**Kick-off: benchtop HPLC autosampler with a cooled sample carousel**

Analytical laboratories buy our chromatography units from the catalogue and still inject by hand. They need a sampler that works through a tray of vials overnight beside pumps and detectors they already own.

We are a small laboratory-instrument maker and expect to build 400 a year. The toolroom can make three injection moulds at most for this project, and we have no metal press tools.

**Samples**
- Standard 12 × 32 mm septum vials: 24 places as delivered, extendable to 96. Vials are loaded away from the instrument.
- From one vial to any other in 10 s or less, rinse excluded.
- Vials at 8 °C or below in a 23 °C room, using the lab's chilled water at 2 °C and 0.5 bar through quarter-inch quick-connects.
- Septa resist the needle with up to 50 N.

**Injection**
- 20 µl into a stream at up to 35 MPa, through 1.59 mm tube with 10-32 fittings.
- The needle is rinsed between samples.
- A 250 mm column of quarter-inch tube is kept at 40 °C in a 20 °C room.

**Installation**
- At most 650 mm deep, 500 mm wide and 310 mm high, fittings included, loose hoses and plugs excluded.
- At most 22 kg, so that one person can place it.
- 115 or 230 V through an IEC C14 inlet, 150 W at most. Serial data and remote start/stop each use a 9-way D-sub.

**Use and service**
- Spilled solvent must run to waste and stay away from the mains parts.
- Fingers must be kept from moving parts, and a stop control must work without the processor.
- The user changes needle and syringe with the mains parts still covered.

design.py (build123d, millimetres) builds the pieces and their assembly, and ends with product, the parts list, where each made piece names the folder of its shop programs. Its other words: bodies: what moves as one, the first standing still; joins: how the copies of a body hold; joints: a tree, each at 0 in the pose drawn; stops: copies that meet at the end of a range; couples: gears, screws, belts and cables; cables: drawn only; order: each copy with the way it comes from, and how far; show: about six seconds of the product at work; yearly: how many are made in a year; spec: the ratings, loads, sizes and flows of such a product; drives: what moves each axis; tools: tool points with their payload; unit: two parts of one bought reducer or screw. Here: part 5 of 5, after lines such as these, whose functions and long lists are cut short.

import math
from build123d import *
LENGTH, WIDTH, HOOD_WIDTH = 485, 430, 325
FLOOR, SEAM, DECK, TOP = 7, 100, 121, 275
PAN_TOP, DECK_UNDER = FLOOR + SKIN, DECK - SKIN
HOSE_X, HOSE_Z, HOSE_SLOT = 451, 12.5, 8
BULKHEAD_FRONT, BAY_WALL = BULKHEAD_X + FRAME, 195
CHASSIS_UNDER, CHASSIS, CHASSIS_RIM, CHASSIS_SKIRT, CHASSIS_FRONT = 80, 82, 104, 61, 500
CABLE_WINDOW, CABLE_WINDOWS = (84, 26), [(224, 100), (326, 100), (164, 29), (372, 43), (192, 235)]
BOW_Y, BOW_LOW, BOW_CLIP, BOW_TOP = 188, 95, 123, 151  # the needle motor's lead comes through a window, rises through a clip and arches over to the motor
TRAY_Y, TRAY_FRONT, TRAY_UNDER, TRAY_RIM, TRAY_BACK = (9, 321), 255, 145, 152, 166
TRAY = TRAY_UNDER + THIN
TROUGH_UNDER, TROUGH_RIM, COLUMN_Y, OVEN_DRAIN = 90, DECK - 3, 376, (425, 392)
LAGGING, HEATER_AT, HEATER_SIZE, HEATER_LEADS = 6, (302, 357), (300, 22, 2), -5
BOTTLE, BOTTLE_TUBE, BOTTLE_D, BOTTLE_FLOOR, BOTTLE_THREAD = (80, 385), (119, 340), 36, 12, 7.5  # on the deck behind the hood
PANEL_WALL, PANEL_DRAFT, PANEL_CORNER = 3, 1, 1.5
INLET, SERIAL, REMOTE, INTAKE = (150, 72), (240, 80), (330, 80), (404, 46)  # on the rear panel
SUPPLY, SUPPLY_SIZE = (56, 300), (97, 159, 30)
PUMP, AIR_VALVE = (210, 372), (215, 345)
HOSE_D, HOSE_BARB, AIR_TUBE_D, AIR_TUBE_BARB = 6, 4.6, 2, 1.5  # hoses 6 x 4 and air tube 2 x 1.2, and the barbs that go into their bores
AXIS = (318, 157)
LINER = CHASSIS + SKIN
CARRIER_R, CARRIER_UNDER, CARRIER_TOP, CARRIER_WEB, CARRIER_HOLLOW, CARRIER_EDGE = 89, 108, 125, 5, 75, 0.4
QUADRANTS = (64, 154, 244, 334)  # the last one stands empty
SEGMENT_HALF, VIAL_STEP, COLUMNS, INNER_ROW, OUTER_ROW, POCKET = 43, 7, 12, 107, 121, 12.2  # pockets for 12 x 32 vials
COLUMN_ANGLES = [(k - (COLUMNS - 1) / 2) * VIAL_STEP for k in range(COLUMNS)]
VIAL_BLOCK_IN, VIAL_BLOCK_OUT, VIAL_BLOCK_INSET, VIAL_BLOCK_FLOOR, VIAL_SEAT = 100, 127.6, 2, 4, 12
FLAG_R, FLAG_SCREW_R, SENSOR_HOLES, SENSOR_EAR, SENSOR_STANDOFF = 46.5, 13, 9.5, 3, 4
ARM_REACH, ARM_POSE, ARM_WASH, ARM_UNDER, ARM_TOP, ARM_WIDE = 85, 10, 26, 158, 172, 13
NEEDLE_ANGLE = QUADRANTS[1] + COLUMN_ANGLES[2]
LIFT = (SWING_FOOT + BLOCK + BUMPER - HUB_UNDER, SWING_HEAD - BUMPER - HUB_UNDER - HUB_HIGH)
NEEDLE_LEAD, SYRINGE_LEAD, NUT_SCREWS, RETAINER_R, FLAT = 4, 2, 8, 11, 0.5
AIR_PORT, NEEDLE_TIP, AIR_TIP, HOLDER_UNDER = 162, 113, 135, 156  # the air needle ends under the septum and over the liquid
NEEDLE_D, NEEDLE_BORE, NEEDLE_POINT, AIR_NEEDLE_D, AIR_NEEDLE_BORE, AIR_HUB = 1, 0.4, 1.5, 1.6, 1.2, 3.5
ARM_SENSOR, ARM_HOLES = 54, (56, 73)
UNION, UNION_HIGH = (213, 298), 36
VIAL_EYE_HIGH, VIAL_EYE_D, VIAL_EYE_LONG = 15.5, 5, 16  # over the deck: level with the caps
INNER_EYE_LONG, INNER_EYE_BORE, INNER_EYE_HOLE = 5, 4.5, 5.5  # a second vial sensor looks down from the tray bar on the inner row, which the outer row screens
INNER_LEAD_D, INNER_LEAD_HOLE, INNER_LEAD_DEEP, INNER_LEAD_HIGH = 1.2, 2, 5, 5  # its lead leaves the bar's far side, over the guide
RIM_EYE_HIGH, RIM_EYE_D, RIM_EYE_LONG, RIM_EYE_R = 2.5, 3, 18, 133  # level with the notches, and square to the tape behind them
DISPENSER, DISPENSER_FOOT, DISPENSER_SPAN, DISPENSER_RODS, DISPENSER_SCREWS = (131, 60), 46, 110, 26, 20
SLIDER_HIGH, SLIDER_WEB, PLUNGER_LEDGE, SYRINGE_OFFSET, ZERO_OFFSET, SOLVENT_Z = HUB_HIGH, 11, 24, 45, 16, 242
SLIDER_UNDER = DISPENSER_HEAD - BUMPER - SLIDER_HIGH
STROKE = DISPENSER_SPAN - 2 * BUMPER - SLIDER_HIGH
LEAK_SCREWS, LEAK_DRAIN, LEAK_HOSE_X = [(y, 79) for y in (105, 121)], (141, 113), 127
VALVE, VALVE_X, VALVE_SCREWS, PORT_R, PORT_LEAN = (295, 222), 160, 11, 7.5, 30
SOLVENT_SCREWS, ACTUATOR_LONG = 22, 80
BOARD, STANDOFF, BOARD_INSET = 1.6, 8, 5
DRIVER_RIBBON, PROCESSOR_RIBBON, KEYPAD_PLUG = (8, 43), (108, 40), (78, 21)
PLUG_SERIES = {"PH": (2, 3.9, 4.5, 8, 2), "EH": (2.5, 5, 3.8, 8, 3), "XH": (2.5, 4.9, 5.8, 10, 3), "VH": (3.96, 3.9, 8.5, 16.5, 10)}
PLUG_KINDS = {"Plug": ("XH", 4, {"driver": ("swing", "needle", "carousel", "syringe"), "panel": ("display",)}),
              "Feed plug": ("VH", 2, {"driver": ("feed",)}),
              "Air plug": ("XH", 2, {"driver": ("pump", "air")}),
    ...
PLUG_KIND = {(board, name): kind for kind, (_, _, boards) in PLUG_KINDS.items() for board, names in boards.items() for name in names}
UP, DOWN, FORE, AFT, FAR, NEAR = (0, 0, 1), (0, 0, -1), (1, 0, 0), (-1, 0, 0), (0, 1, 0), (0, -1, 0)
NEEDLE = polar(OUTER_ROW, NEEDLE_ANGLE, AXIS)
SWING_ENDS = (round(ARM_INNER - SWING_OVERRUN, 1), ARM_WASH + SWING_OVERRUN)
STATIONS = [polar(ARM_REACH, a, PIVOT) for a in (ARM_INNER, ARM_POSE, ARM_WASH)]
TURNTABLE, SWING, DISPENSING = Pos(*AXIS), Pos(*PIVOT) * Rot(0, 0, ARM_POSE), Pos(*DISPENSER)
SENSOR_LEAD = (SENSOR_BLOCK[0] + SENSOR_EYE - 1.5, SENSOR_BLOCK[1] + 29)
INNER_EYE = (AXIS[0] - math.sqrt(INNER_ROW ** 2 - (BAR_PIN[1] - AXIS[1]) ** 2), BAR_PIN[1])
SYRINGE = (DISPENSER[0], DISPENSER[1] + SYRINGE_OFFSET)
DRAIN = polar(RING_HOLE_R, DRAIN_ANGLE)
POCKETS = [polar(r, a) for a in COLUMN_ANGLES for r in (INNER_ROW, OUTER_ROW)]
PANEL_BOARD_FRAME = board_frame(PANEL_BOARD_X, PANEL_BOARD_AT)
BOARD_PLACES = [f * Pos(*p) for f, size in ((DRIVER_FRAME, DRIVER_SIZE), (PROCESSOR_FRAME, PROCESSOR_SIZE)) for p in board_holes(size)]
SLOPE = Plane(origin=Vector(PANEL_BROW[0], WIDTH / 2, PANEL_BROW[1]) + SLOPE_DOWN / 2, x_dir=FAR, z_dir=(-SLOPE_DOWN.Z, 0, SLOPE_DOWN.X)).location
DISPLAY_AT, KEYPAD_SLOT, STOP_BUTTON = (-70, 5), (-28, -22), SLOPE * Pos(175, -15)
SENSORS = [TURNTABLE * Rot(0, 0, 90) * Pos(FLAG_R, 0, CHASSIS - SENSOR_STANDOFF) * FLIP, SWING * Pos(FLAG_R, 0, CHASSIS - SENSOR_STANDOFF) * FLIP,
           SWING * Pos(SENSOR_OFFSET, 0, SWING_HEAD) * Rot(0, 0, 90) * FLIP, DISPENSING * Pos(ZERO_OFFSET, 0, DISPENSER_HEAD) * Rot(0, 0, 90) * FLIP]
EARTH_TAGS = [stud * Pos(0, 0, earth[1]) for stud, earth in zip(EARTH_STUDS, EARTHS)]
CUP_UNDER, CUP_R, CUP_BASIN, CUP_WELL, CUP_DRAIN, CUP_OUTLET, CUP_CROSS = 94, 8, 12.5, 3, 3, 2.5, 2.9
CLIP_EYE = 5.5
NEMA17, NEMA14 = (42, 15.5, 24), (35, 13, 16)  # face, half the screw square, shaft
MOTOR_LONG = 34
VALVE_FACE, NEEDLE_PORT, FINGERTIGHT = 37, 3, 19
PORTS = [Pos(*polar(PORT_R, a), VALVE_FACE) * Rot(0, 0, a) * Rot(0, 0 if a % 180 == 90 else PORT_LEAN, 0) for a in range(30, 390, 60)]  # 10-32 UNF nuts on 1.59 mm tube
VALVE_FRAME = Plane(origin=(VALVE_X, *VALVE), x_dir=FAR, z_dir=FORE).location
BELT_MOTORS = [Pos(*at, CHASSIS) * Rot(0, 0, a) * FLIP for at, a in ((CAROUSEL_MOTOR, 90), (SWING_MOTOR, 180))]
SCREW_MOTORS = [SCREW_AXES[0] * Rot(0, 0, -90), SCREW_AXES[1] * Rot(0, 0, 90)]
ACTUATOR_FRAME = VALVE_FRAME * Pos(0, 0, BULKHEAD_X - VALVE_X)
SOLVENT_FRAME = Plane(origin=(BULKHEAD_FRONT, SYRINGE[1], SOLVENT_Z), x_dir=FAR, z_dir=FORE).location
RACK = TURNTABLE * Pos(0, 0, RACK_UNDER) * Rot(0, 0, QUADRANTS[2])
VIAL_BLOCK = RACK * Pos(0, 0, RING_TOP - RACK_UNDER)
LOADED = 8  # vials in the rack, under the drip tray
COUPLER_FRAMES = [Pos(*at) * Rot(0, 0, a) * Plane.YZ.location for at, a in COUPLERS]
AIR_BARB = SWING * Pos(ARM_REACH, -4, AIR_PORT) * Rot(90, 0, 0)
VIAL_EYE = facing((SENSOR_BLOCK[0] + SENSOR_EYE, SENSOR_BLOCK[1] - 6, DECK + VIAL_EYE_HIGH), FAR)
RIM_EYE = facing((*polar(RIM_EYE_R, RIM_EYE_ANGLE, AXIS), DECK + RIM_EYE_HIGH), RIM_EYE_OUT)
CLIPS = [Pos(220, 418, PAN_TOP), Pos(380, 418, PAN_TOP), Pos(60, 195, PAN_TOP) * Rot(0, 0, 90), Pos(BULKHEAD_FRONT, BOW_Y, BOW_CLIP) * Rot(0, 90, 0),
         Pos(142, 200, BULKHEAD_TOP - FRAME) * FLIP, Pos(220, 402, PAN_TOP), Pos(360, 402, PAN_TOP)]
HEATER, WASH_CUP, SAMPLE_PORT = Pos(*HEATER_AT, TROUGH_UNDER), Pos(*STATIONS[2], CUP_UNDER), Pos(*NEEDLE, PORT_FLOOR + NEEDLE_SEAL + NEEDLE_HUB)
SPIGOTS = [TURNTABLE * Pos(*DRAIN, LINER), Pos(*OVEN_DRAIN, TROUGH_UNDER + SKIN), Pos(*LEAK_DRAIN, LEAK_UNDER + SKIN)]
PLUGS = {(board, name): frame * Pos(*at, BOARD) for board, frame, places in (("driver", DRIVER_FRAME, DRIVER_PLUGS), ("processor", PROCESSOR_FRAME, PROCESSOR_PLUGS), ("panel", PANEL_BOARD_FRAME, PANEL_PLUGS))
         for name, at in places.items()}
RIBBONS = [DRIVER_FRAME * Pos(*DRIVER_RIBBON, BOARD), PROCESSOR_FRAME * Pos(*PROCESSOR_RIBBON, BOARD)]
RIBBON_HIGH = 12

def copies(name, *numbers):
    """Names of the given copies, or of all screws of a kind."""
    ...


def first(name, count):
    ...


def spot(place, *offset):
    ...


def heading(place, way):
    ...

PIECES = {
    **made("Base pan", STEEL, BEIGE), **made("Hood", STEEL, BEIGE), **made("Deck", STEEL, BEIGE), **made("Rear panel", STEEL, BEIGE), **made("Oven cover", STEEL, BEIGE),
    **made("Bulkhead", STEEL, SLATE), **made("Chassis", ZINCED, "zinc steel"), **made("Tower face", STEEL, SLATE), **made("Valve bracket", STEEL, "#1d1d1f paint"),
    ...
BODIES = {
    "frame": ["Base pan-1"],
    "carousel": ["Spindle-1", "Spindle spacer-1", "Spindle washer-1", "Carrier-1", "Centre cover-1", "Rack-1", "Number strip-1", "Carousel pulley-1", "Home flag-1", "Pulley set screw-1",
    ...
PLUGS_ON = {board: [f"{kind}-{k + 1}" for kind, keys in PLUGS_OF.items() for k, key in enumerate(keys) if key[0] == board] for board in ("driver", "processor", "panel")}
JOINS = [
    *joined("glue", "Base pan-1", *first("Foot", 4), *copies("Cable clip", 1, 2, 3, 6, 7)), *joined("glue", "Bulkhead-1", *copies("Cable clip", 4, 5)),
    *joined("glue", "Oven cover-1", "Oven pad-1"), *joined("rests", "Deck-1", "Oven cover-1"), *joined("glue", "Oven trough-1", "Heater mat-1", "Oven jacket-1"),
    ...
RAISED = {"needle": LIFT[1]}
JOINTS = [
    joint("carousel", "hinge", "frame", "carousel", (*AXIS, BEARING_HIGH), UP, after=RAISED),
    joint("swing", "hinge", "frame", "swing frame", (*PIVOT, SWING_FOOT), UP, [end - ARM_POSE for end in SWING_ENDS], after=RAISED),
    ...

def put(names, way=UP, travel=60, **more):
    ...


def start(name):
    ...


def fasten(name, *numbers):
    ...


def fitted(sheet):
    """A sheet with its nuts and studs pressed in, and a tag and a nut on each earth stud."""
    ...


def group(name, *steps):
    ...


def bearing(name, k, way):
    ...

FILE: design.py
def screw_drive(k, foot):
    """Motor and coupling of a lead screw, on their foot."""
    return [start(foot), put([f"Screw stator-{k}", f"Screw rotor-{k}"], DOWN, 30), *fasten("Screw motor screw", *range(4 * k - 3, 4 * k + 1)),
            put(f"Screw coupling-{k}", UP, 20), *fasten("Coupling set screw", 2 * k - 1)]


def screw_head(k, head):
    return group(f"head {k}", start(head), bearing("Thrust", k, DOWN), put(copies("Wide washer", 2 * k + 1, 2 * k + 2), DOWN, 10), *fasten("Retainer screw", 2 * k - 1, 2 * k),
                 put(f"Slot switch-{k + 2}", DOWN, 20), *fasten("End switch screw", 2 * k - 1, 2 * k))


ARM_SIDE = heading(SWING, NEAR)
ORDER = [
    *fitted("Chassis"), put([*first("Switch standoff", 4), "Grommet-3", "Harness grommet-1"], UP, 10),
    group("liner", start("Well liner-1"), put("Drain spigot-1", UP, 25)), put("@liner"), put("Ring base-1"),
    group("cooler", start("Cooling ring-1"), put("Coolant coil-1", DOWN, 15)), put("@cooler"), *fasten("Ring screw"),
    group("spindle", start("Spindle housing-1"), bearing("Spindle", 1, UP), put("Spindle spacer-1"), bearing("Spindle", 2, UP), put("Bearing cap-1"), *fasten("Cap screw"), put("Spindle-1", UP, 80),
          put("Hub dowel-1", UP, 15)),
    put("@spindle", UP, 80), *fasten("Housing screw"), put(first("Slot switch", 2), DOWN, 30), *fasten("Home switch screw"),
    put(["Belt stator-1", "Belt rotor-1"], UP, 70), put(["Belt stator-2", "Belt rotor-2"], UP, 70), *fasten("Belt motor screw"),
    put(first("Deck spacer", 4)), *fasten("Spacer screw"), put(copies("Deck spacer", 5, 6, 7), DOWN, 20), *fasten("Guard screw", 1, 2, 3),
    group("pivot 1", start("Pivot housing-1"), bearing("Pivot", 1, DOWN), put(first("Pivot dowel", 2), DOWN, 15)), group("pivot 2", start("Pivot housing-2"), bearing("Pivot", 2, UP)),
    group("arm", start("Needle arm-1"), put(copies("Bush", 1, 2), DOWN, 20), put([*copies("Bush", 3, 4), "Flag pin-1"], UP, 20), put("Arm sensor-1", ARM_SIDE, 15), *fasten("Arm sensor screw")),
    screw_head(1, "Swing head-1"),
    group("needle unit", *screw_drive(1, "Swing foot-1"), put(["Pivot rod-1", "Swing rod-1"], UP, 100), *fasten("Rod set screw", 1, 2), put("Bumper-1", UP, 140),
          put("@arm", UP, 140), put(["Needle screw-1", "Needle nut-1"], UP, 130), *fasten("Coupling set screw", 2), *fasten("Nut screw", 1, 2), put("Bumper-2"), put("@head 1"),
          put("Thrust nut-1", UP, 10), *fasten("Rod set screw", 3, 4), put("Lower spacer-1", DOWN, 80), put("@pivot 1", DOWN, 45), put("Pivot clip-1", FORE, 15)),
    put("@needle unit", UP, 90), *fasten("Pivot screw", 1, 2), put("@pivot 2", UP, 20),
    *[step for k, pulley in ((1, "Carousel pulley-1"), (2, "Swing pulley-1")) for step in (
        group(f"pulley {k}", start(pulley), put(f"Home flag-{k}", UP, 30), *fasten("Flag screw", 2 * k - 1, 2 * k)),
        put(f"@pulley {k}", DOWN, 35), put(f"Pinion-{k}", DOWN, 30), *fasten("Pinion set screw", k))],
    put("Spindle washer-1", DOWN, 10), *fasten("Spindle screw"), *fasten("Pulley set screw"),
    put("Carousel belt-1", DOWN, 30), put("Swing belt-1", DOWN, 30),
    group("slider", start("Slider-1"), put(copies("Bush", 5, 6), DOWN, 20), put([*copies("Bush", 7, 8), "Flag pin-2"], UP, 20)),
    screw_head(2, "Dispenser head-1"),
    group("dispenser", *screw_drive(2, "Dispenser foot-1"), put(first("Guide rod", 2), UP, 30), *fasten("Rod set screw", 5, 6), put(copies("Bumper", 3, 5), UP, 130), put("@slider", UP, 60),
          put(["Syringe screw-1", "Syringe nut-1"], UP, 120), *fasten("Coupling set screw", 4), *fasten("Nut screw", 3, 4), put(copies("Bumper", 4, 6)), put("@head 2"),
          put("Thrust nut-2", UP, 10), *fasten("Rod set screw", 7, 8)),
    group("injector", *fitted("Valve bracket"), put(["Injection valve-1", "Valve rotor-1"], FORE, 90), *fasten("Valve screw"), put("Sample loop-1", FORE, 20),
          put("Port fitting-1", heading(VALVE_FRAME * PORTS[NEEDLE_PORT], UP), 25), put("Valve gutter-1", FAR, 60), *fasten("Gutter screw"),
          put("Valve coupling-2", AFT, 50), put("Coupling pin-2", UP, 30), put("Coupling guard-1", FAR, 50), *fasten("Coupling guard screw")),
    *[group(board, start(f"{board.capitalize()} board-1"), put(PLUGS_ON[board] + ribbon, AFT, 15)) for board, ribbon in (("driver", ["Ribbon plug-1"]), ("processor", ["Ribbon plug-2"]), ("panel", ["Keypad plug-1"]))],
    group("leak tray", start("Leak tray-1"), put("Drain spigot-3", UP, 40)),
    group("tower", *fitted("Bulkhead"), put(first("Standoff", len(BOARD_PLACES)) + first("Edge strip", len(CABLE_WINDOWS)), FORE, 15), put(first("Face stud", 2), UP, 10),
          put("Cable clip-4", FORE, 10), put("Cable clip-5", DOWN, 10),
          put(["Valve actuator-1", "Actuator shaft-1"], AFT, 70), *fasten("Actuator screw"), put("Valve coupling-1", FORE, 90), put("Coupling pin-1", NEAR, 30), put("Coupling disc-1", FORE, 90),
          put("@injector", FORE, 70), *fasten("Bulkhead screw", 4, 5), put(["Solvent valve-1", "Solvent plug-1"], FORE, 110), put(copies("Solvent screw"), FORE, 100),
          put(["Syringe barrel-1", "Syringe plunger-1"], DOWN, 15), put("@dispenser", FORE, 70), *fasten("Dispenser screw"), *fasten("Plunger screw"),
          put("@leak tray", FORE, 60), *fasten("Leak tray screw"), put("@driver", AFT, 70), put("@processor", AFT, 70), *fasten("Board screw")),
    put("@tower", AFT, 200), *fasten("Bulkhead screw", 1, 2, 3), *fasten("Pivot screw", 3, 4),
    {"put": ["Feed hose-1", "Return hose-1"], "in_place": "threaded"}, {"put": first("Hose clamp", 2), "in_place": "opened"},
    group("oven", start("Oven trough-1"), put([*first("Trough stud", 3), "Drain spigot-2"], UP, 55), put(first("Clip stud", 2), DOWN, 10), put(first("Column clip", 2), UP, 35), put(first("Clip nut", 2), UP, 35),
          put("Heater mat-1", DOWN, 20), put("Oven jacket-1", DOWN, 55)),

    put("Oven bed-1"), put(first("Trough spacer", 3)), put("@oven"), put(first("Trough nut", 3), DOWN, 15),
    group("front", start("Front panel-1"), put("Keypad-1", heading(SLOPE, UP), 20), put("Display-1", AFT, 60), put("@panel", AFT, 60), *fasten("Panel board screw"),
          put("Stop button-1", heading(SLOPE, UP), 30), put("Button nut-1", heading(SLOPE, DOWN), 25)),
    put("@front", FORE, 40), *fasten("Panel screw"),
    group("pan", *fitted("Base pan"), put(first("Foot", 4), DOWN, 15), put(["Power supply-1", "Air pump-1", "Air valve-1", *copies("Cable clip", 1, 2, 3, 6, 7)], UP, 100), *fasten("Unit screw")),
    put("@pan", DOWN, 110), *fasten("Floor screw"), *fasten("Case screw", 2, 3, 4, 5, 7, 8, 9, 10),
    {"put": ["Belt guard-1"], "path": [[0, 0, -19], [18, 0, 0], [0, 0, -60]]}, *fasten("Guard screw", 4, 5, 6), put("Floor hatch-1", DOWN, 10), *fasten("Hatch screw"),
    group("rear", *fitted("Rear panel"), put(["Mains inlet-1", "Grommet-1"], AFT, 60), put(first("Data socket", 2), FORE, 20), *fasten("Socket screw"), put(first("Screw lock", 4), AFT, 10)),
    put("@rear", AFT, 60), *fasten("Case screw", 1, 6),
    group("sensor", start("Sensor block-1"), put("Sensor post-1", UP, 25), put("Vial sensor-1", FAR, 20), put("Rim sensor-1", heading(RIM_EYE, UP), 20)),
    group("deck", *fitted("Deck"), put("Cup stud-1", DOWN, 10), put(copies("Grommet", 2, 4), UP, 10)), {"put": ["@deck"], "path": [[0, 0, 25], [60, 0, 0], [0, 0, 150]]}, *fasten("Case screw", 15, 16),
    put(first("Tray support", 2), UP, 30), *fasten("Support screw"), group("cup", start("Wash cup-1"), put("Cup plug-1", AFT, 10), put("Cup seal-1", UP, 10)), put("@cup", UP, 35),
    # The segments are screwed to the carrier on the bench, through the notches of their rims.
    group("platter", start("Carrier-1"), put(first("Post", 8) + first("Coding pin", 4), UP, 20), put(first("Segment", 3), UP, 30), *fasten("Segment screw")),
    {"put": ["@platter"], "path": [[0, 0, 19], [180, 0, 0], [0, 0, 140]]}, *fasten("Hub screw"), put("Centre cover-1", UP, 30), *fasten("Cover screw"),
    group("block", start("Vial block-1"), put("Reflector-1", heading(RACK, FORE), 40)),
    group("rack", start("Rack-1"), put("Number strip-1", UP, 10), put("@block", DOWN, 30), *fasten("Rack screw")), put("@rack", UP, 30), put(first("Vial", LOADED), UP, 40),
    group("bar", start("Tray bar-1"), put("Inner vial sensor-1", DOWN, 10)),
    group("tray", *fitted("Drip tray"), put([*first("Guide standoff", 2), "Tray pin-1", "Tray gusset-1"], DOWN, 10), put(["Tray pin-2", *first("Guide seal", 2)], UP, 15),
          put(["Needle guide-1", "Union bracket-1"], UP, 30), put("@bar", UP, 30), *fasten("Bar screw"), put(first("Wide washer", 2), UP, 10), *fasten("Guide screw"), put("Tube union-1", DOWN, 9)),
    {"put": ["@tray"], "path": [[0, 0, 4.2], [80, 0, 0], [0, 0, 150]]}, *fasten("Tray screw"), put("@sensor"), *fasten("Block screw"),
    group("needle", start("Needle holder-1"), put("Air needle-1", DOWN, 10), put("Needle seal-1", UP, 15), put("Sample needle-1", UP, 75), put("Needle ferrule-1", UP, 15), put("Needle fitting-1", UP, 15)),
    put("@needle", UP, 70), put("Air barb-1", ARM_SIDE, 8), *fasten("Holder set screw"),
    group("hood", *fitted("Hood"), put(first("Hinge block", 2), DOWN, 20), *fasten("Hinge screw")),
    put("@hood", UP, 180), *fasten("Case screw", 11, 12, 13, 14),
    {"put": ["Tower face-1"], "path": [[40, 0, 0], [0, 0, 140]]}, *fasten("Face screw"),
    group("oven lid", start("Oven cover-1"), put("Oven pad-1", DOWN, 20)), put("@oven lid", UP, 30), put("Bottle cup-1", UP, 10), put("Wash bottle-1", UP, 50),
    *[step for k, c in enumerate(COUPLER_FRAMES) for step in (put(f"Hose coupler-{k + 1}", heading(c, UP), 40), put(f"Coupler seal-{k + 1}", heading(c, UP), 15))],
]


def lead(d, finish, *way, bend=3.4):
    """A cable or tube along straight runs with rounded corners; a point may begin with the body that carries it."""
    way = [(p[0], Vector(*p[1])) if isinstance(p[0], str) else ("frame", Vector(*p)) for p in way]
    runs = [b[1] - a[1] for a, b in zip(way, way[1:])]
    spread = [0, *(math.tan(math.radians(a.get_angle(b)) / 2) for a, b in zip(runs, runs[1:])), 0]
    room = [0.98 * run.length / max(a + b, 1e-6) for run, a, b in zip(runs, spread, spread[1:])]
    through = [(*way[0], runs[0])]
    for k, (body, corner) in enumerate(way[1:-1]):
        back = min(bend * d, room[k], room[k + 1]) * spread[k + 1]
        through += [(body, corner - runs[k].normalized() * back, runs[k]), (body, corner + runs[k + 1].normalized() * back, runs[k + 1])]
    through.append((*way[-1], runs[-1]))
    through = [a for a, b in zip(through, through[1:]) if (a[1] - b[1]).length > 1.5 or a is through[0]] + through[-1:]
    return {"d": d, "finish": finish, "through": [[body, [round(v, 2) for v in at], [round(v, 3) for v in ahead.normalized()]] for body, at, ahead in through]}


def both_leads(*way):
    """A red and a black wire side by side."""
    return [lead(1.6, f"{colour} plastic", *[(x + s * (0 < k < len(way) - 1), y + s, z + s) for k, (x, y, z) in enumerate(way)], bend=6) for colour, s in (("red", 0.85), ("black", -0.85))]


def plugged(board, name, lane):
    """From a plug straight back to x = lane."""
    series = PLUG_KINDS[PLUG_KIND[board, name]][0]
    x, y, z = spot(PLUGS[board, name], 0, 0, PLUG_SERIES[series][3])
    return (x, y, z), (lane, y, z)


def motor_plug(place, size, out):
    return [spot(place, size[0] / 2 + 4 + v, 0, 5 - MOTOR_LONG) for v in (out, 0)]


def on_arm(*at):
    return "arm", spot(SWING, *at)


def on_swing(at):
    return "swing frame", at


def switch_plug(k, side, out=10):
    return [spot(SENSORS[k], side * (12.5 + v), 0, SENSOR_EAR / 2) for v in (out, 0)]


def valve_port(k, out):
    return [spot(VALVE_FRAME * PORTS[k], 0, 0, (FINGERTIGHT if k == NEEDLE_PORT else 12) + v) for v in (out, 0)]


def tagged(k, out):
    """From the barrel of an earth tag straight on."""
    return [spot(EARTH_TAGS[k], 16 + v, 0, 2.4) for v in (0, out)]


def clipped(k, reach, side=0):
    """Straight through a cable clip."""
    return [spot(CLIPS[k], v, side, CLIP_EYE) for v in (-reach, reach)]


GREY, WHITE, GREEN, HOSE = "grey plastic", "white plastic", "green plastic", "black rubber"
TERMINALS = SUPPLY[1] - SUPPLY_SIZE[1] / 2
DRAIN_AT = spot(TURNTABLE, *DRAIN, 0)[:2]
HEATER_ENDS = [spot(HEATER, -HEATER_SIZE[0] / 2, HEATER_LEADS + v, -4.3) for v in (1, -3)]
BENCH = HOSE_D / 2 + 0.1

# Supply rails and loads:
#   mains 115/230 V, 1.5 A: inlet with switch, fuse and filter -> power supply.
#   Earth: inlet -> its own stud on the rear panel; from two more studs there to the power supply, pan, bulkhead, hood and deck, each with a stud on bare metal.
#   24 V, 6.5 A: power supply -> driver board plug "feed", fused 5 A. 5 V, 1 A: converter on the driver board -> ribbon -> processor board -> panel cable.
#   Carousel and swing steppers 1 A, needle and syringe steppers 0.8 A, the needle's limited to less on the force gauge: one A4988 driver each (2 A), plugs "carousel", "swing", "needle", "syringe".
#   Injection and solvent valve motors, 2.4 A and 0.3 A peak: one DRV8871 bridge each (3.6 A, limited to 2.4 A), plugs "valve", "solvent"; their switches -> processor plugs of the same names.
#   Air pump 0.15 A, air valve 0.1 A, oven heater 1.7 A: one MOSFET each, plugs "pump", "air", "heater"; the thermistor -> processor plug "oven".
#   Optical switches -> processor plugs "carousel", "swing", "up", "down", "zero", "vial" (outer row), "inner" (inner row), "rim". RS-232 -> "serial".
#   Stop button on the front panel, closed at rest -> "stop". Pressed or cut off, it disables the four stepper drivers and brakes both valve motors, whatever the processor does.
#   Remote socket: the chromatograph's start and stop contacts, which close to act -> "remote"; the inject marker, through an optocoupler -> "marker". The sampler runs with the socket empty.
CABLES = [
    lead(2.4, "brown plastic", (45, 144, 58), (56, 144, 58), *clipped(2, 9, 1.3), (56, TERMINALS - 7, 14), (56, TERMINALS, 14)),
    lead(2.4, "blue plastic", (45, 156, 66), (62, 156, 66), *clipped(2, 9, -1.3), (64, TERMINALS - 7, 14), (64, TERMINALS, 14)),
    lead(2.4, GREEN, (45, 150, 88), (56, 150, 88), (56, 128, 56), *tagged(0, 12)[::-1]),
    lead(2.4, GREEN, *tagged(1, 12), (24, 170, 18), (24, TERMINALS, 18)),
    lead(2.4, GREEN, *tagged(1, 16), *tagged(3, 14)[::-1]),
    lead(2.4, GREEN, *tagged(3, 18), (88, 72, 30), *tagged(4, 18)[::-1]),
    lead(2.4, GREEN, *tagged(2, 12), (20, 190, 44), (14, 376, 44), (30, 315, 68), (30, 315, 136), *tagged(5, 10)[::-1]),
    lead(2.4, GREEN, *tagged(2, 16), (26, 190, 46), (44, 356, 56), *tagged(6, 24)[::-1]),
    lead(4, "red plastic", *plugged("driver", "feed", 68), (84, 196, 18), (84, TERMINALS, 18)),
    lead(4, GREY, *plugged("driver", "carousel", 79), (79, 192, 104), (122, 194, 104), *motor_plug(BELT_MOTORS[0], NEMA17, 13)),
    lead(4, GREY, *plugged("driver", "swing", 70), (70, 300, 104), (104, 300, 104), *motor_plug(BELT_MOTORS[1], NEMA17, 12)),
    # The needle motor's lead stands in a free bow from its clip, and bends on four diameters or more throughout the swing.
    lead(4, GREY, *plugged("driver", "needle", 75), (75, BOW_Y, BOW_LOW), *[(BULKHEAD_FRONT + CLIP_EYE, BOW_Y, z) for z in (BOW_LOW, BOW_CLIP - 13, BOW_TOP)], (170, 178, BOW_TOP - 3),
         *map(on_swing, motor_plug(SCREW_MOTORS[0], NEMA14, 22)), bend=6),
    lead(4, GREY, *plugged("driver", "syringe", 66), (66, 136, 27), (DISPENSER[0], 136, 27), *motor_plug(SCREW_MOTORS[1], NEMA14, 12)),
    *both_leads(*plugged("driver", "pump", 70), (70, 300, 60), (70, PUMP[1], 46), (130, PUMP[1], 46), (160, PUMP[1], PAN_TOP + 19), (PUMP[0] - 30, PUMP[1], PAN_TOP + 19)),
    *both_leads(*plugged("driver", "air", 62), (64, 300, 54), (64, 356, 48), (130, 356, 48), (180, AIR_VALVE[1], 36), (AIR_VALVE[0] - 7.5, AIR_VALVE[1], 36)),
    lead(3, "red plastic", *plugged("driver", "heater", 64), (64, HEATER_ENDS[0][1], 92), (115, HEATER_ENDS[0][1], 92), (127, *HEATER_ENDS[0][1:]), HEATER_ENDS[0]),
    lead(3, GREY, *plugged("driver", "valve", 18), (18, VALVE[0] - 5, VALVE[1]), spot(ACTUATOR_FRAME, -5, 0, -ACTUATOR_LONG)),
    lead(3, GREY, *plugged("driver", "solvent", 48), (48, SYRINGE[1] - 4, SOLVENT_Z), spot(SOLVENT_FRAME, -4, 0, -50)),
    lead(1.2, GREY, *[spot(RIBBONS[0], 0, 0, RIBBON_HIGH + v) for v in (0, 12)], *[spot(RIBBONS[1], 0, 0, RIBBON_HIGH + v) for v in (12, 0)], bend=8),
    lead(2.5, GREY, *plugged("processor", "valve", 14), (14, VALVE[0] + 5, VALVE[1]), spot(ACTUATOR_FRAME, 5, 0, -ACTUATOR_LONG)),
    lead(2.5, GREY, *plugged("processor", "solvent", 52), (52, SYRINGE[1] + 4, SOLVENT_Z), spot(SOLVENT_FRAME, 4, 0, -50)),
    lead(2.5, GREY, *plugged("processor", "oven", 79), (79, HEATER_ENDS[1][1], 92), (115, HEATER_ENDS[1][1], 92), (127, *HEATER_ENDS[1][1:]), HEATER_ENDS[1]),
    lead(2.5, WHITE, *plugged("processor", "vial", 75), (75, 334, 92), (116, 334, 92), (130, 327, 92), (244, 327, 92),
         *[(SENSOR_LEAD[0] + 1.5, SENSOR_LEAD[1], z) for z in (92, DECK + VIAL_EYE_HIGH)], spot(VIAL_EYE, 0, 0, VIAL_EYE_LONG)),
    lead(2, HOSE, *plugged("processor", "rim", 84), (84, 330, 112), (84, 330, 96), (116, 330, 96), (130, 327, 96), (244, 327, 96),
         *[(SENSOR_LEAD[0] - 1.5, SENSOR_LEAD[1], z) for z in (96, DECK + 11)], (SENSOR_LEAD[0] - 3, SENSOR_LEAD[1] - 10, DECK + 11), *[spot(RIM_EYE, 0, 0, RIM_EYE_LONG + v) for v in (4, 0)]),
    lead(2.5, GREY, *plugged("processor", "carousel", 80), (80, 204, 100), (129, 204, 100), (129, 204, 69), (215, 200, 69), (296, 228, 70), *switch_plug(0, 1, 12)),
    lead(2.5, GREY, *plugged("processor", "swing", 76), (76, 208, 96), (128, 208, 96), (128, 208, 67), (170, 204, 67), (226, 224, 69), *switch_plug(1, 1, 12)),
    lead(2.5, GREY, *plugged("processor", "up", 78), (78, 196, 240), (124, 196, 240), (140, 178, 240), *map(on_swing, switch_plug(2, -1, 24))),
    lead(2.5, GREY, *plugged("processor", "zero", 72), (72, 160, 240), (130, 160, 240), (150, 132, 190), *switch_plug(3, 1, 42)),
    lead(2, "#5a2a30 plastic", *plugged("processor", "down", 68), (68, 201.2, 244), (117, 201.2, 244), *clipped(4, 13, -1.2), (159, 214, 232), (172, 219, 226), (192, 219, 221), (205, 222, 207), on_arm(44, -15, 186),
         on_arm(ARM_SENSOR, -9, 180), on_arm(ARM_SENSOR, -9, ARM_TOP - 2), bend=6),
    lead(3.5, GREY, *plugged("processor", "serial", 40), (40, *SERIAL), (15, *SERIAL)),
    lead(3.5, GREY, *plugged("processor", "remote", 45), (45, REMOTE[0] - 3, REMOTE[1]), (15, REMOTE[0] - 3, REMOTE[1])),
    lead(2.5, GREY, *plugged("processor", "marker", 51), (51, REMOTE[0] + 4, REMOTE[1]), (15, REMOTE[0] + 4, REMOTE[1])),
    *both_leads(*plugged("processor", "stop", 54), (54, 318, 66), (52, 386, 46), (126, 386, 46), clipped(5, 50)[0], clipped(6, 24)[1], (405, 402, 26), (440, 402, 40),
                *[spot(STOP_BUTTON, 0, 0, -v) for v in (40, 22)]),
    lead(3.5, GREY, *plugged("processor", "panel", 58), (58, 310, 62), (58, 394, 48), (126, 394, 48), clipped(0, 50)[0], clipped(1, 24)[1], (440, 330, 14), *plugged("panel", "panel", 485)[::-1]),
    lead(2.5, GREY, *plugged("panel", "display", 504), (504, 165, 56), *[spot(SLOPE, DISPLAY_AT[0], DISPLAY_AT[1] - 12, -PANEL_WALL - v) for v in (20, 9)]),
    lead(0.4, "#b0732c plastic", *[spot(PANEL_BOARD_FRAME, *KEYPAD_PLUG, BOARD + 9 + v) for v in (0, 8)], *[spot(Pos(-v, 0, 0) * SLOPE, *KEYPAD_SLOT, 0) for v in (22, 0)], bend=12),
    # Air: from the intake hose through pump and valve to the needle holder.
    lead(HOSE_D, HOSE, (PUMP[0] + 37, PUMP[1] + 7, PAN_TOP + 24), (270, PUMP[1] + 7, PAN_TOP + 24), (270, 418, 43), (140, *INTAKE), (-70, *INTAKE), (-142, 260, BENCH), (-117, 175, BENCH), (-98, 122, BENCH),
         (-62, 42, BENCH), (-22, 28, 48), (-9, 12, 77), (-11, -12, 98), bend=4.2),
    lead(HOSE_D, HOSE, (PUMP[0] + 37, PUMP[1] - 7, PAN_TOP + 24), (270, PUMP[1] - 7, PAN_TOP + 24), (308, 378, 38), (314, 329, 14), (268, AIR_VALVE[1], PAN_TOP + 10), (AIR_VALVE[0] + 18, AIR_VALVE[1], PAN_TOP + 10)),
    lead(AIR_TUBE_D, WHITE, (AIR_VALVE[0] - 18, AIR_VALVE[1], PAN_TOP + 10), (160, AIR_VALVE[1], PAN_TOP + 10), (126, AIR_VALVE[1], 44), (52, AIR_VALVE[1], 44), (34, 260, 110), (34, 198.8, 244), (117, 198.8, 244),
         *clipped(4, 13, 1.2), (161, 211, 236), (173, 218, 230), (196, 220, 228), (210, 221, 214), on_arm(36, -20, 183), on_arm(44, -18, 170), on_arm(62, -16, 165), on_arm(71, -9, AIR_PORT), ("arm", spot(AIR_BARB, -6, 0, 5)), bend=6),
    # Sample and wash: needle -> valve -> union -> solvent valve, and from there the wash bottle. The valve's two free ports take the chromatograph's pump and column.
    lead(1.6, WHITE, ("arm", spot(SAMPLE_PORT)), ("arm", (*NEEDLE, ARM_TOP + 15)), ("arm", (254, 250, 203)), (240, 258, 208), *valve_port(NEEDLE_PORT, 9), bend=9),
    lead(1.6, WHITE, *valve_port(2, 7)[::-1], (223, 292, 222), (223, 297, 201), (*UNION, 192), (*UNION, TRAY + UNION_HIGH + 2), bend=4),
    lead(1.6, WHITE, (*UNION, TRAY + UNION_HIGH - 15), (*UNION, 157), (200, 317, 157), (150, 317, 157), (114.5, 290, 157), (114.5, 150, 157), *[spot(SOLVENT_FRAME, v, 0, SYRINGE[0] - BULKHEAD_FRONT) for v in (32, 18)], bend=4),
    lead(1.6, WHITE, *[spot(SOLVENT_FRAME, 0, v, SYRINGE[0] - BULKHEAD_FRONT) for v in (18, 24)], (124, 255, 258), (124, 314, 250), (124, 314, 108), (*BOTTLE_TUBE, 108), (*BOTTLE_TUBE, 213),
         (*BOTTLE, 213), (*BOTTLE, DECK + BOTTLE_FLOOR + 3), bend=6),
    # The drains of the syringe's leak tray, the well and the oven, and the waste of the wash cup and the drip tray.
    lead(HOSE_D, "#d8d6cc plastic", spot(SPIGOTS[2], 0, 0, -20), (*LEAK_DRAIN, HOSE_Z + 1), (LEAK_HOSE_X, 150, HOSE_Z + 4), (LEAK_HOSE_X, 400, HOSE_Z + 4),
         *[(LEAK_HOSE_X, WIDTH + v, z) for v, z in ((-5, HOSE_Z + 0.5), (8, HOSE_Z + 0.5), (28, BENCH), (50, BENCH))]),
    lead(HOSE_D, "#d8d6cc plastic", (*DRAIN_AT, LINER - 20), (*DRAIN_AT, HOSE_Z + 4), (HOSE_X, 36, HOSE_Z), (HOSE_X, -8, HOSE_Z), (HOSE_X - 1, -28, BENCH), (HOSE_X - 2, -50, BENCH)),
    lead(HOSE_D, "#d8d6cc plastic", spot(SPIGOTS[1], 0, 0, -20), (*OVEN_DRAIN, HOSE_Z), *[(OVEN_DRAIN[0], WIDTH + v, z) for v, z in ((8, HOSE_Z), (28, BENCH), (50, BENCH))]),
    lead(HOSE_D, HOSE, *[(*STATIONS[2], z) for z in (CUP_UNDER, CHASSIS_UNDER - 2, 57)], (STATIONS[2][0], 348, 57), (HOSE_X, 355, 34), (HOSE_X, 400, HOSE_Z), (HOSE_X, 452, HOSE_Z), (480, 545, BENCH), (565, 540, BENCH), (642, 490, BENCH),
         (700, 452, BENCH), (702, 440, 82), (711, 440, 124), (714, 440, 162), bend=5.5),
    # The inner vial sensor's lead shares the clip of the arm's lead, comes down behind the tower face and crosses the tray's low back.
    lead(INNER_LEAD_D, HOSE, *plugged("processor", "inner", 64), (64, 200, 241), (118, 200, 241), *[spot(CLIPS[4], v, 0, CLIP_EYE + 1.7) for v in (-11, 8)], (158, 192, 230), (182, 205, 154), (199, 223.5, 154),
         *[(INNER_EYE[0], INNER_EYE[1] + v, TRAY + INNER_LEAD_HIGH + 0.25) for v in (10.5, 1.2)], (INNER_EYE[0], INNER_EYE[1] - 1.2, TRAY_UNDER + INNER_EYE_LONG)),
]
TO_VIAL = NEEDLE_ANGLE - QUADRANTS[2] - COLUMN_ANGLES[0]

product = {
    "name": "HPLC autosampler with carousel",
    "yearly": 400,
    "pieces": PIECES,
    "bodies": BODIES,
    "joins": JOINS,
    "joints": JOINTS,
    "stops": [*[{"joint": "swing", "at": end - ARM_POSE, "between": ["Swing rod-1", "Chassis-1"]} for end in SWING_ENDS],
              {"joint": "needle", "at": LIFT[0], "between": ["Needle arm-1", "Bumper-1"]}, {"joint": "needle", "at": LIFT[1], "between": ["Needle arm-1", "Bumper-2"]},
              {"joint": "syringe", "at": -STROKE, "between": ["Slider-1", "Bumper-3"]}, {"joint": "syringe", "at": 0, "between": ["Slider-1", "Bumper-4"]}],
    "couples": [{"follows": "carousel motor", "drive": "carousel", "between": ["Pinion-1", "Carousel pulley-1"], "belt": "Carousel belt-1"},
                {"follows": "swing motor", "drive": "swing", "between": ["Pinion-2", "Swing pulley-1"], "belt": "Swing belt-1"},
                {"follows": "needle motor", "drive": "needle", "ratio": -360 / NEEDLE_LEAD, "between": ["Needle screw-1", "Needle nut-1"], "unit": True},
                {"follows": "syringe motor", "drive": "syringe", "ratio": -360 / SYRINGE_LEAD, "between": ["Syringe screw-1", "Syringe nut-1"], "unit": True}],
    "drives": [{"joint": "carousel", "by": ["Belt stator-1", "Belt rotor-1"], "rated": 1.0, "peak": 1.4, "speed": 60},
               {"joint": "swing", "by": ["Belt stator-2", "Belt rotor-2"], "rated": 0.7, "peak": 0.95, "speed": 25},
               {"joint": "needle", "by": ["Screw stator-1", "Screw rotor-1"], "rated": 60, "peak": 65, "speed": 25},
               {"joint": "valve", "by": ["Valve actuator-1", "Actuator shaft-1"], "rated": 2.0, "peak": 2.6, "speed": 720},
               {"joint": "syringe", "by": ["Screw stator-2", "Screw rotor-2"], "rated": 80, "peak": 120, "speed": 10},
               {"joint": "solvent", "by": ["Solvent valve-1", "Solvent plug-1"], "rated": 0.2, "peak": 0.35, "speed": 200}],
    "tools": [{"on": "Sample needle-1", "at": [*NEEDLE, NEEDLE_TIP], "payload_kg": 0.005}, {"on": "Carrier-1", "at": [*AXIS, CARRIER_TOP], "payload_kg": 0.45}],
    "order": ORDER,
    "show": [{"move": RAISED, "seconds": 0.7}, {"move": {"carousel": TO_VIAL}, "seconds": 1.2}, {"move": {"needle": 0}, "seconds": 0.7},
             {"move": {"syringe": -STROKE}, "seconds": 0.7}, {"move": {"valve": 60}, "seconds": 0.3}, {"move": RAISED, "seconds": 0.7},
             {"move": {"swing": ARM_WASH - ARM_POSE, "carousel": TO_VIAL - VIAL_STEP}, "seconds": 0.6}, {"move": {"needle": 0}, "seconds": 0.7},
             {"move": {"syringe": 0, "valve": 0}, "seconds": 0.6}, {"move": {"solvent": 90}, "seconds": 0.3}],
    "cables": CABLES,
    "spec": {"grams": 18000, "size": [None, None, TOP], "volts": 230, "watts": 150, "hot": {"Heater mat-1": 70},
             "flows": [{"of": "water", "bar": 0.5, "in": spot(COUPLER_FRAMES[0], 0, 0, 33), "out": spot(COUPLER_FRAMES[1], 0, 0, 33), "bore": 3}],
             "loads": [{"on": "Sample needle-1", "newtons": 50, "way": list(UP), "at": [*NEEDLE, NEEDLE_TIP + NEEDLE_POINT]},
                       {"on": "Air needle-1", "newtons": 50, "way": list(UP), "at": [*NEEDLE, AIR_TIP + 1]},
                       {"on": "Vial block-1", "newtons": 50, "way": list(DOWN), "at": spot(VIAL_BLOCK, *POCKETS[COLUMNS + 1], VIAL_BLOCK_FLOOR)},
                       {"on": "Slider-1", "newtons": 50, "way": list(DOWN), "at": [*SYRINGE, SLIDER_UNDER + PLUNGER_LEDGE]}, {"joint": "valve", "newton_metres": 1.5}]},
}
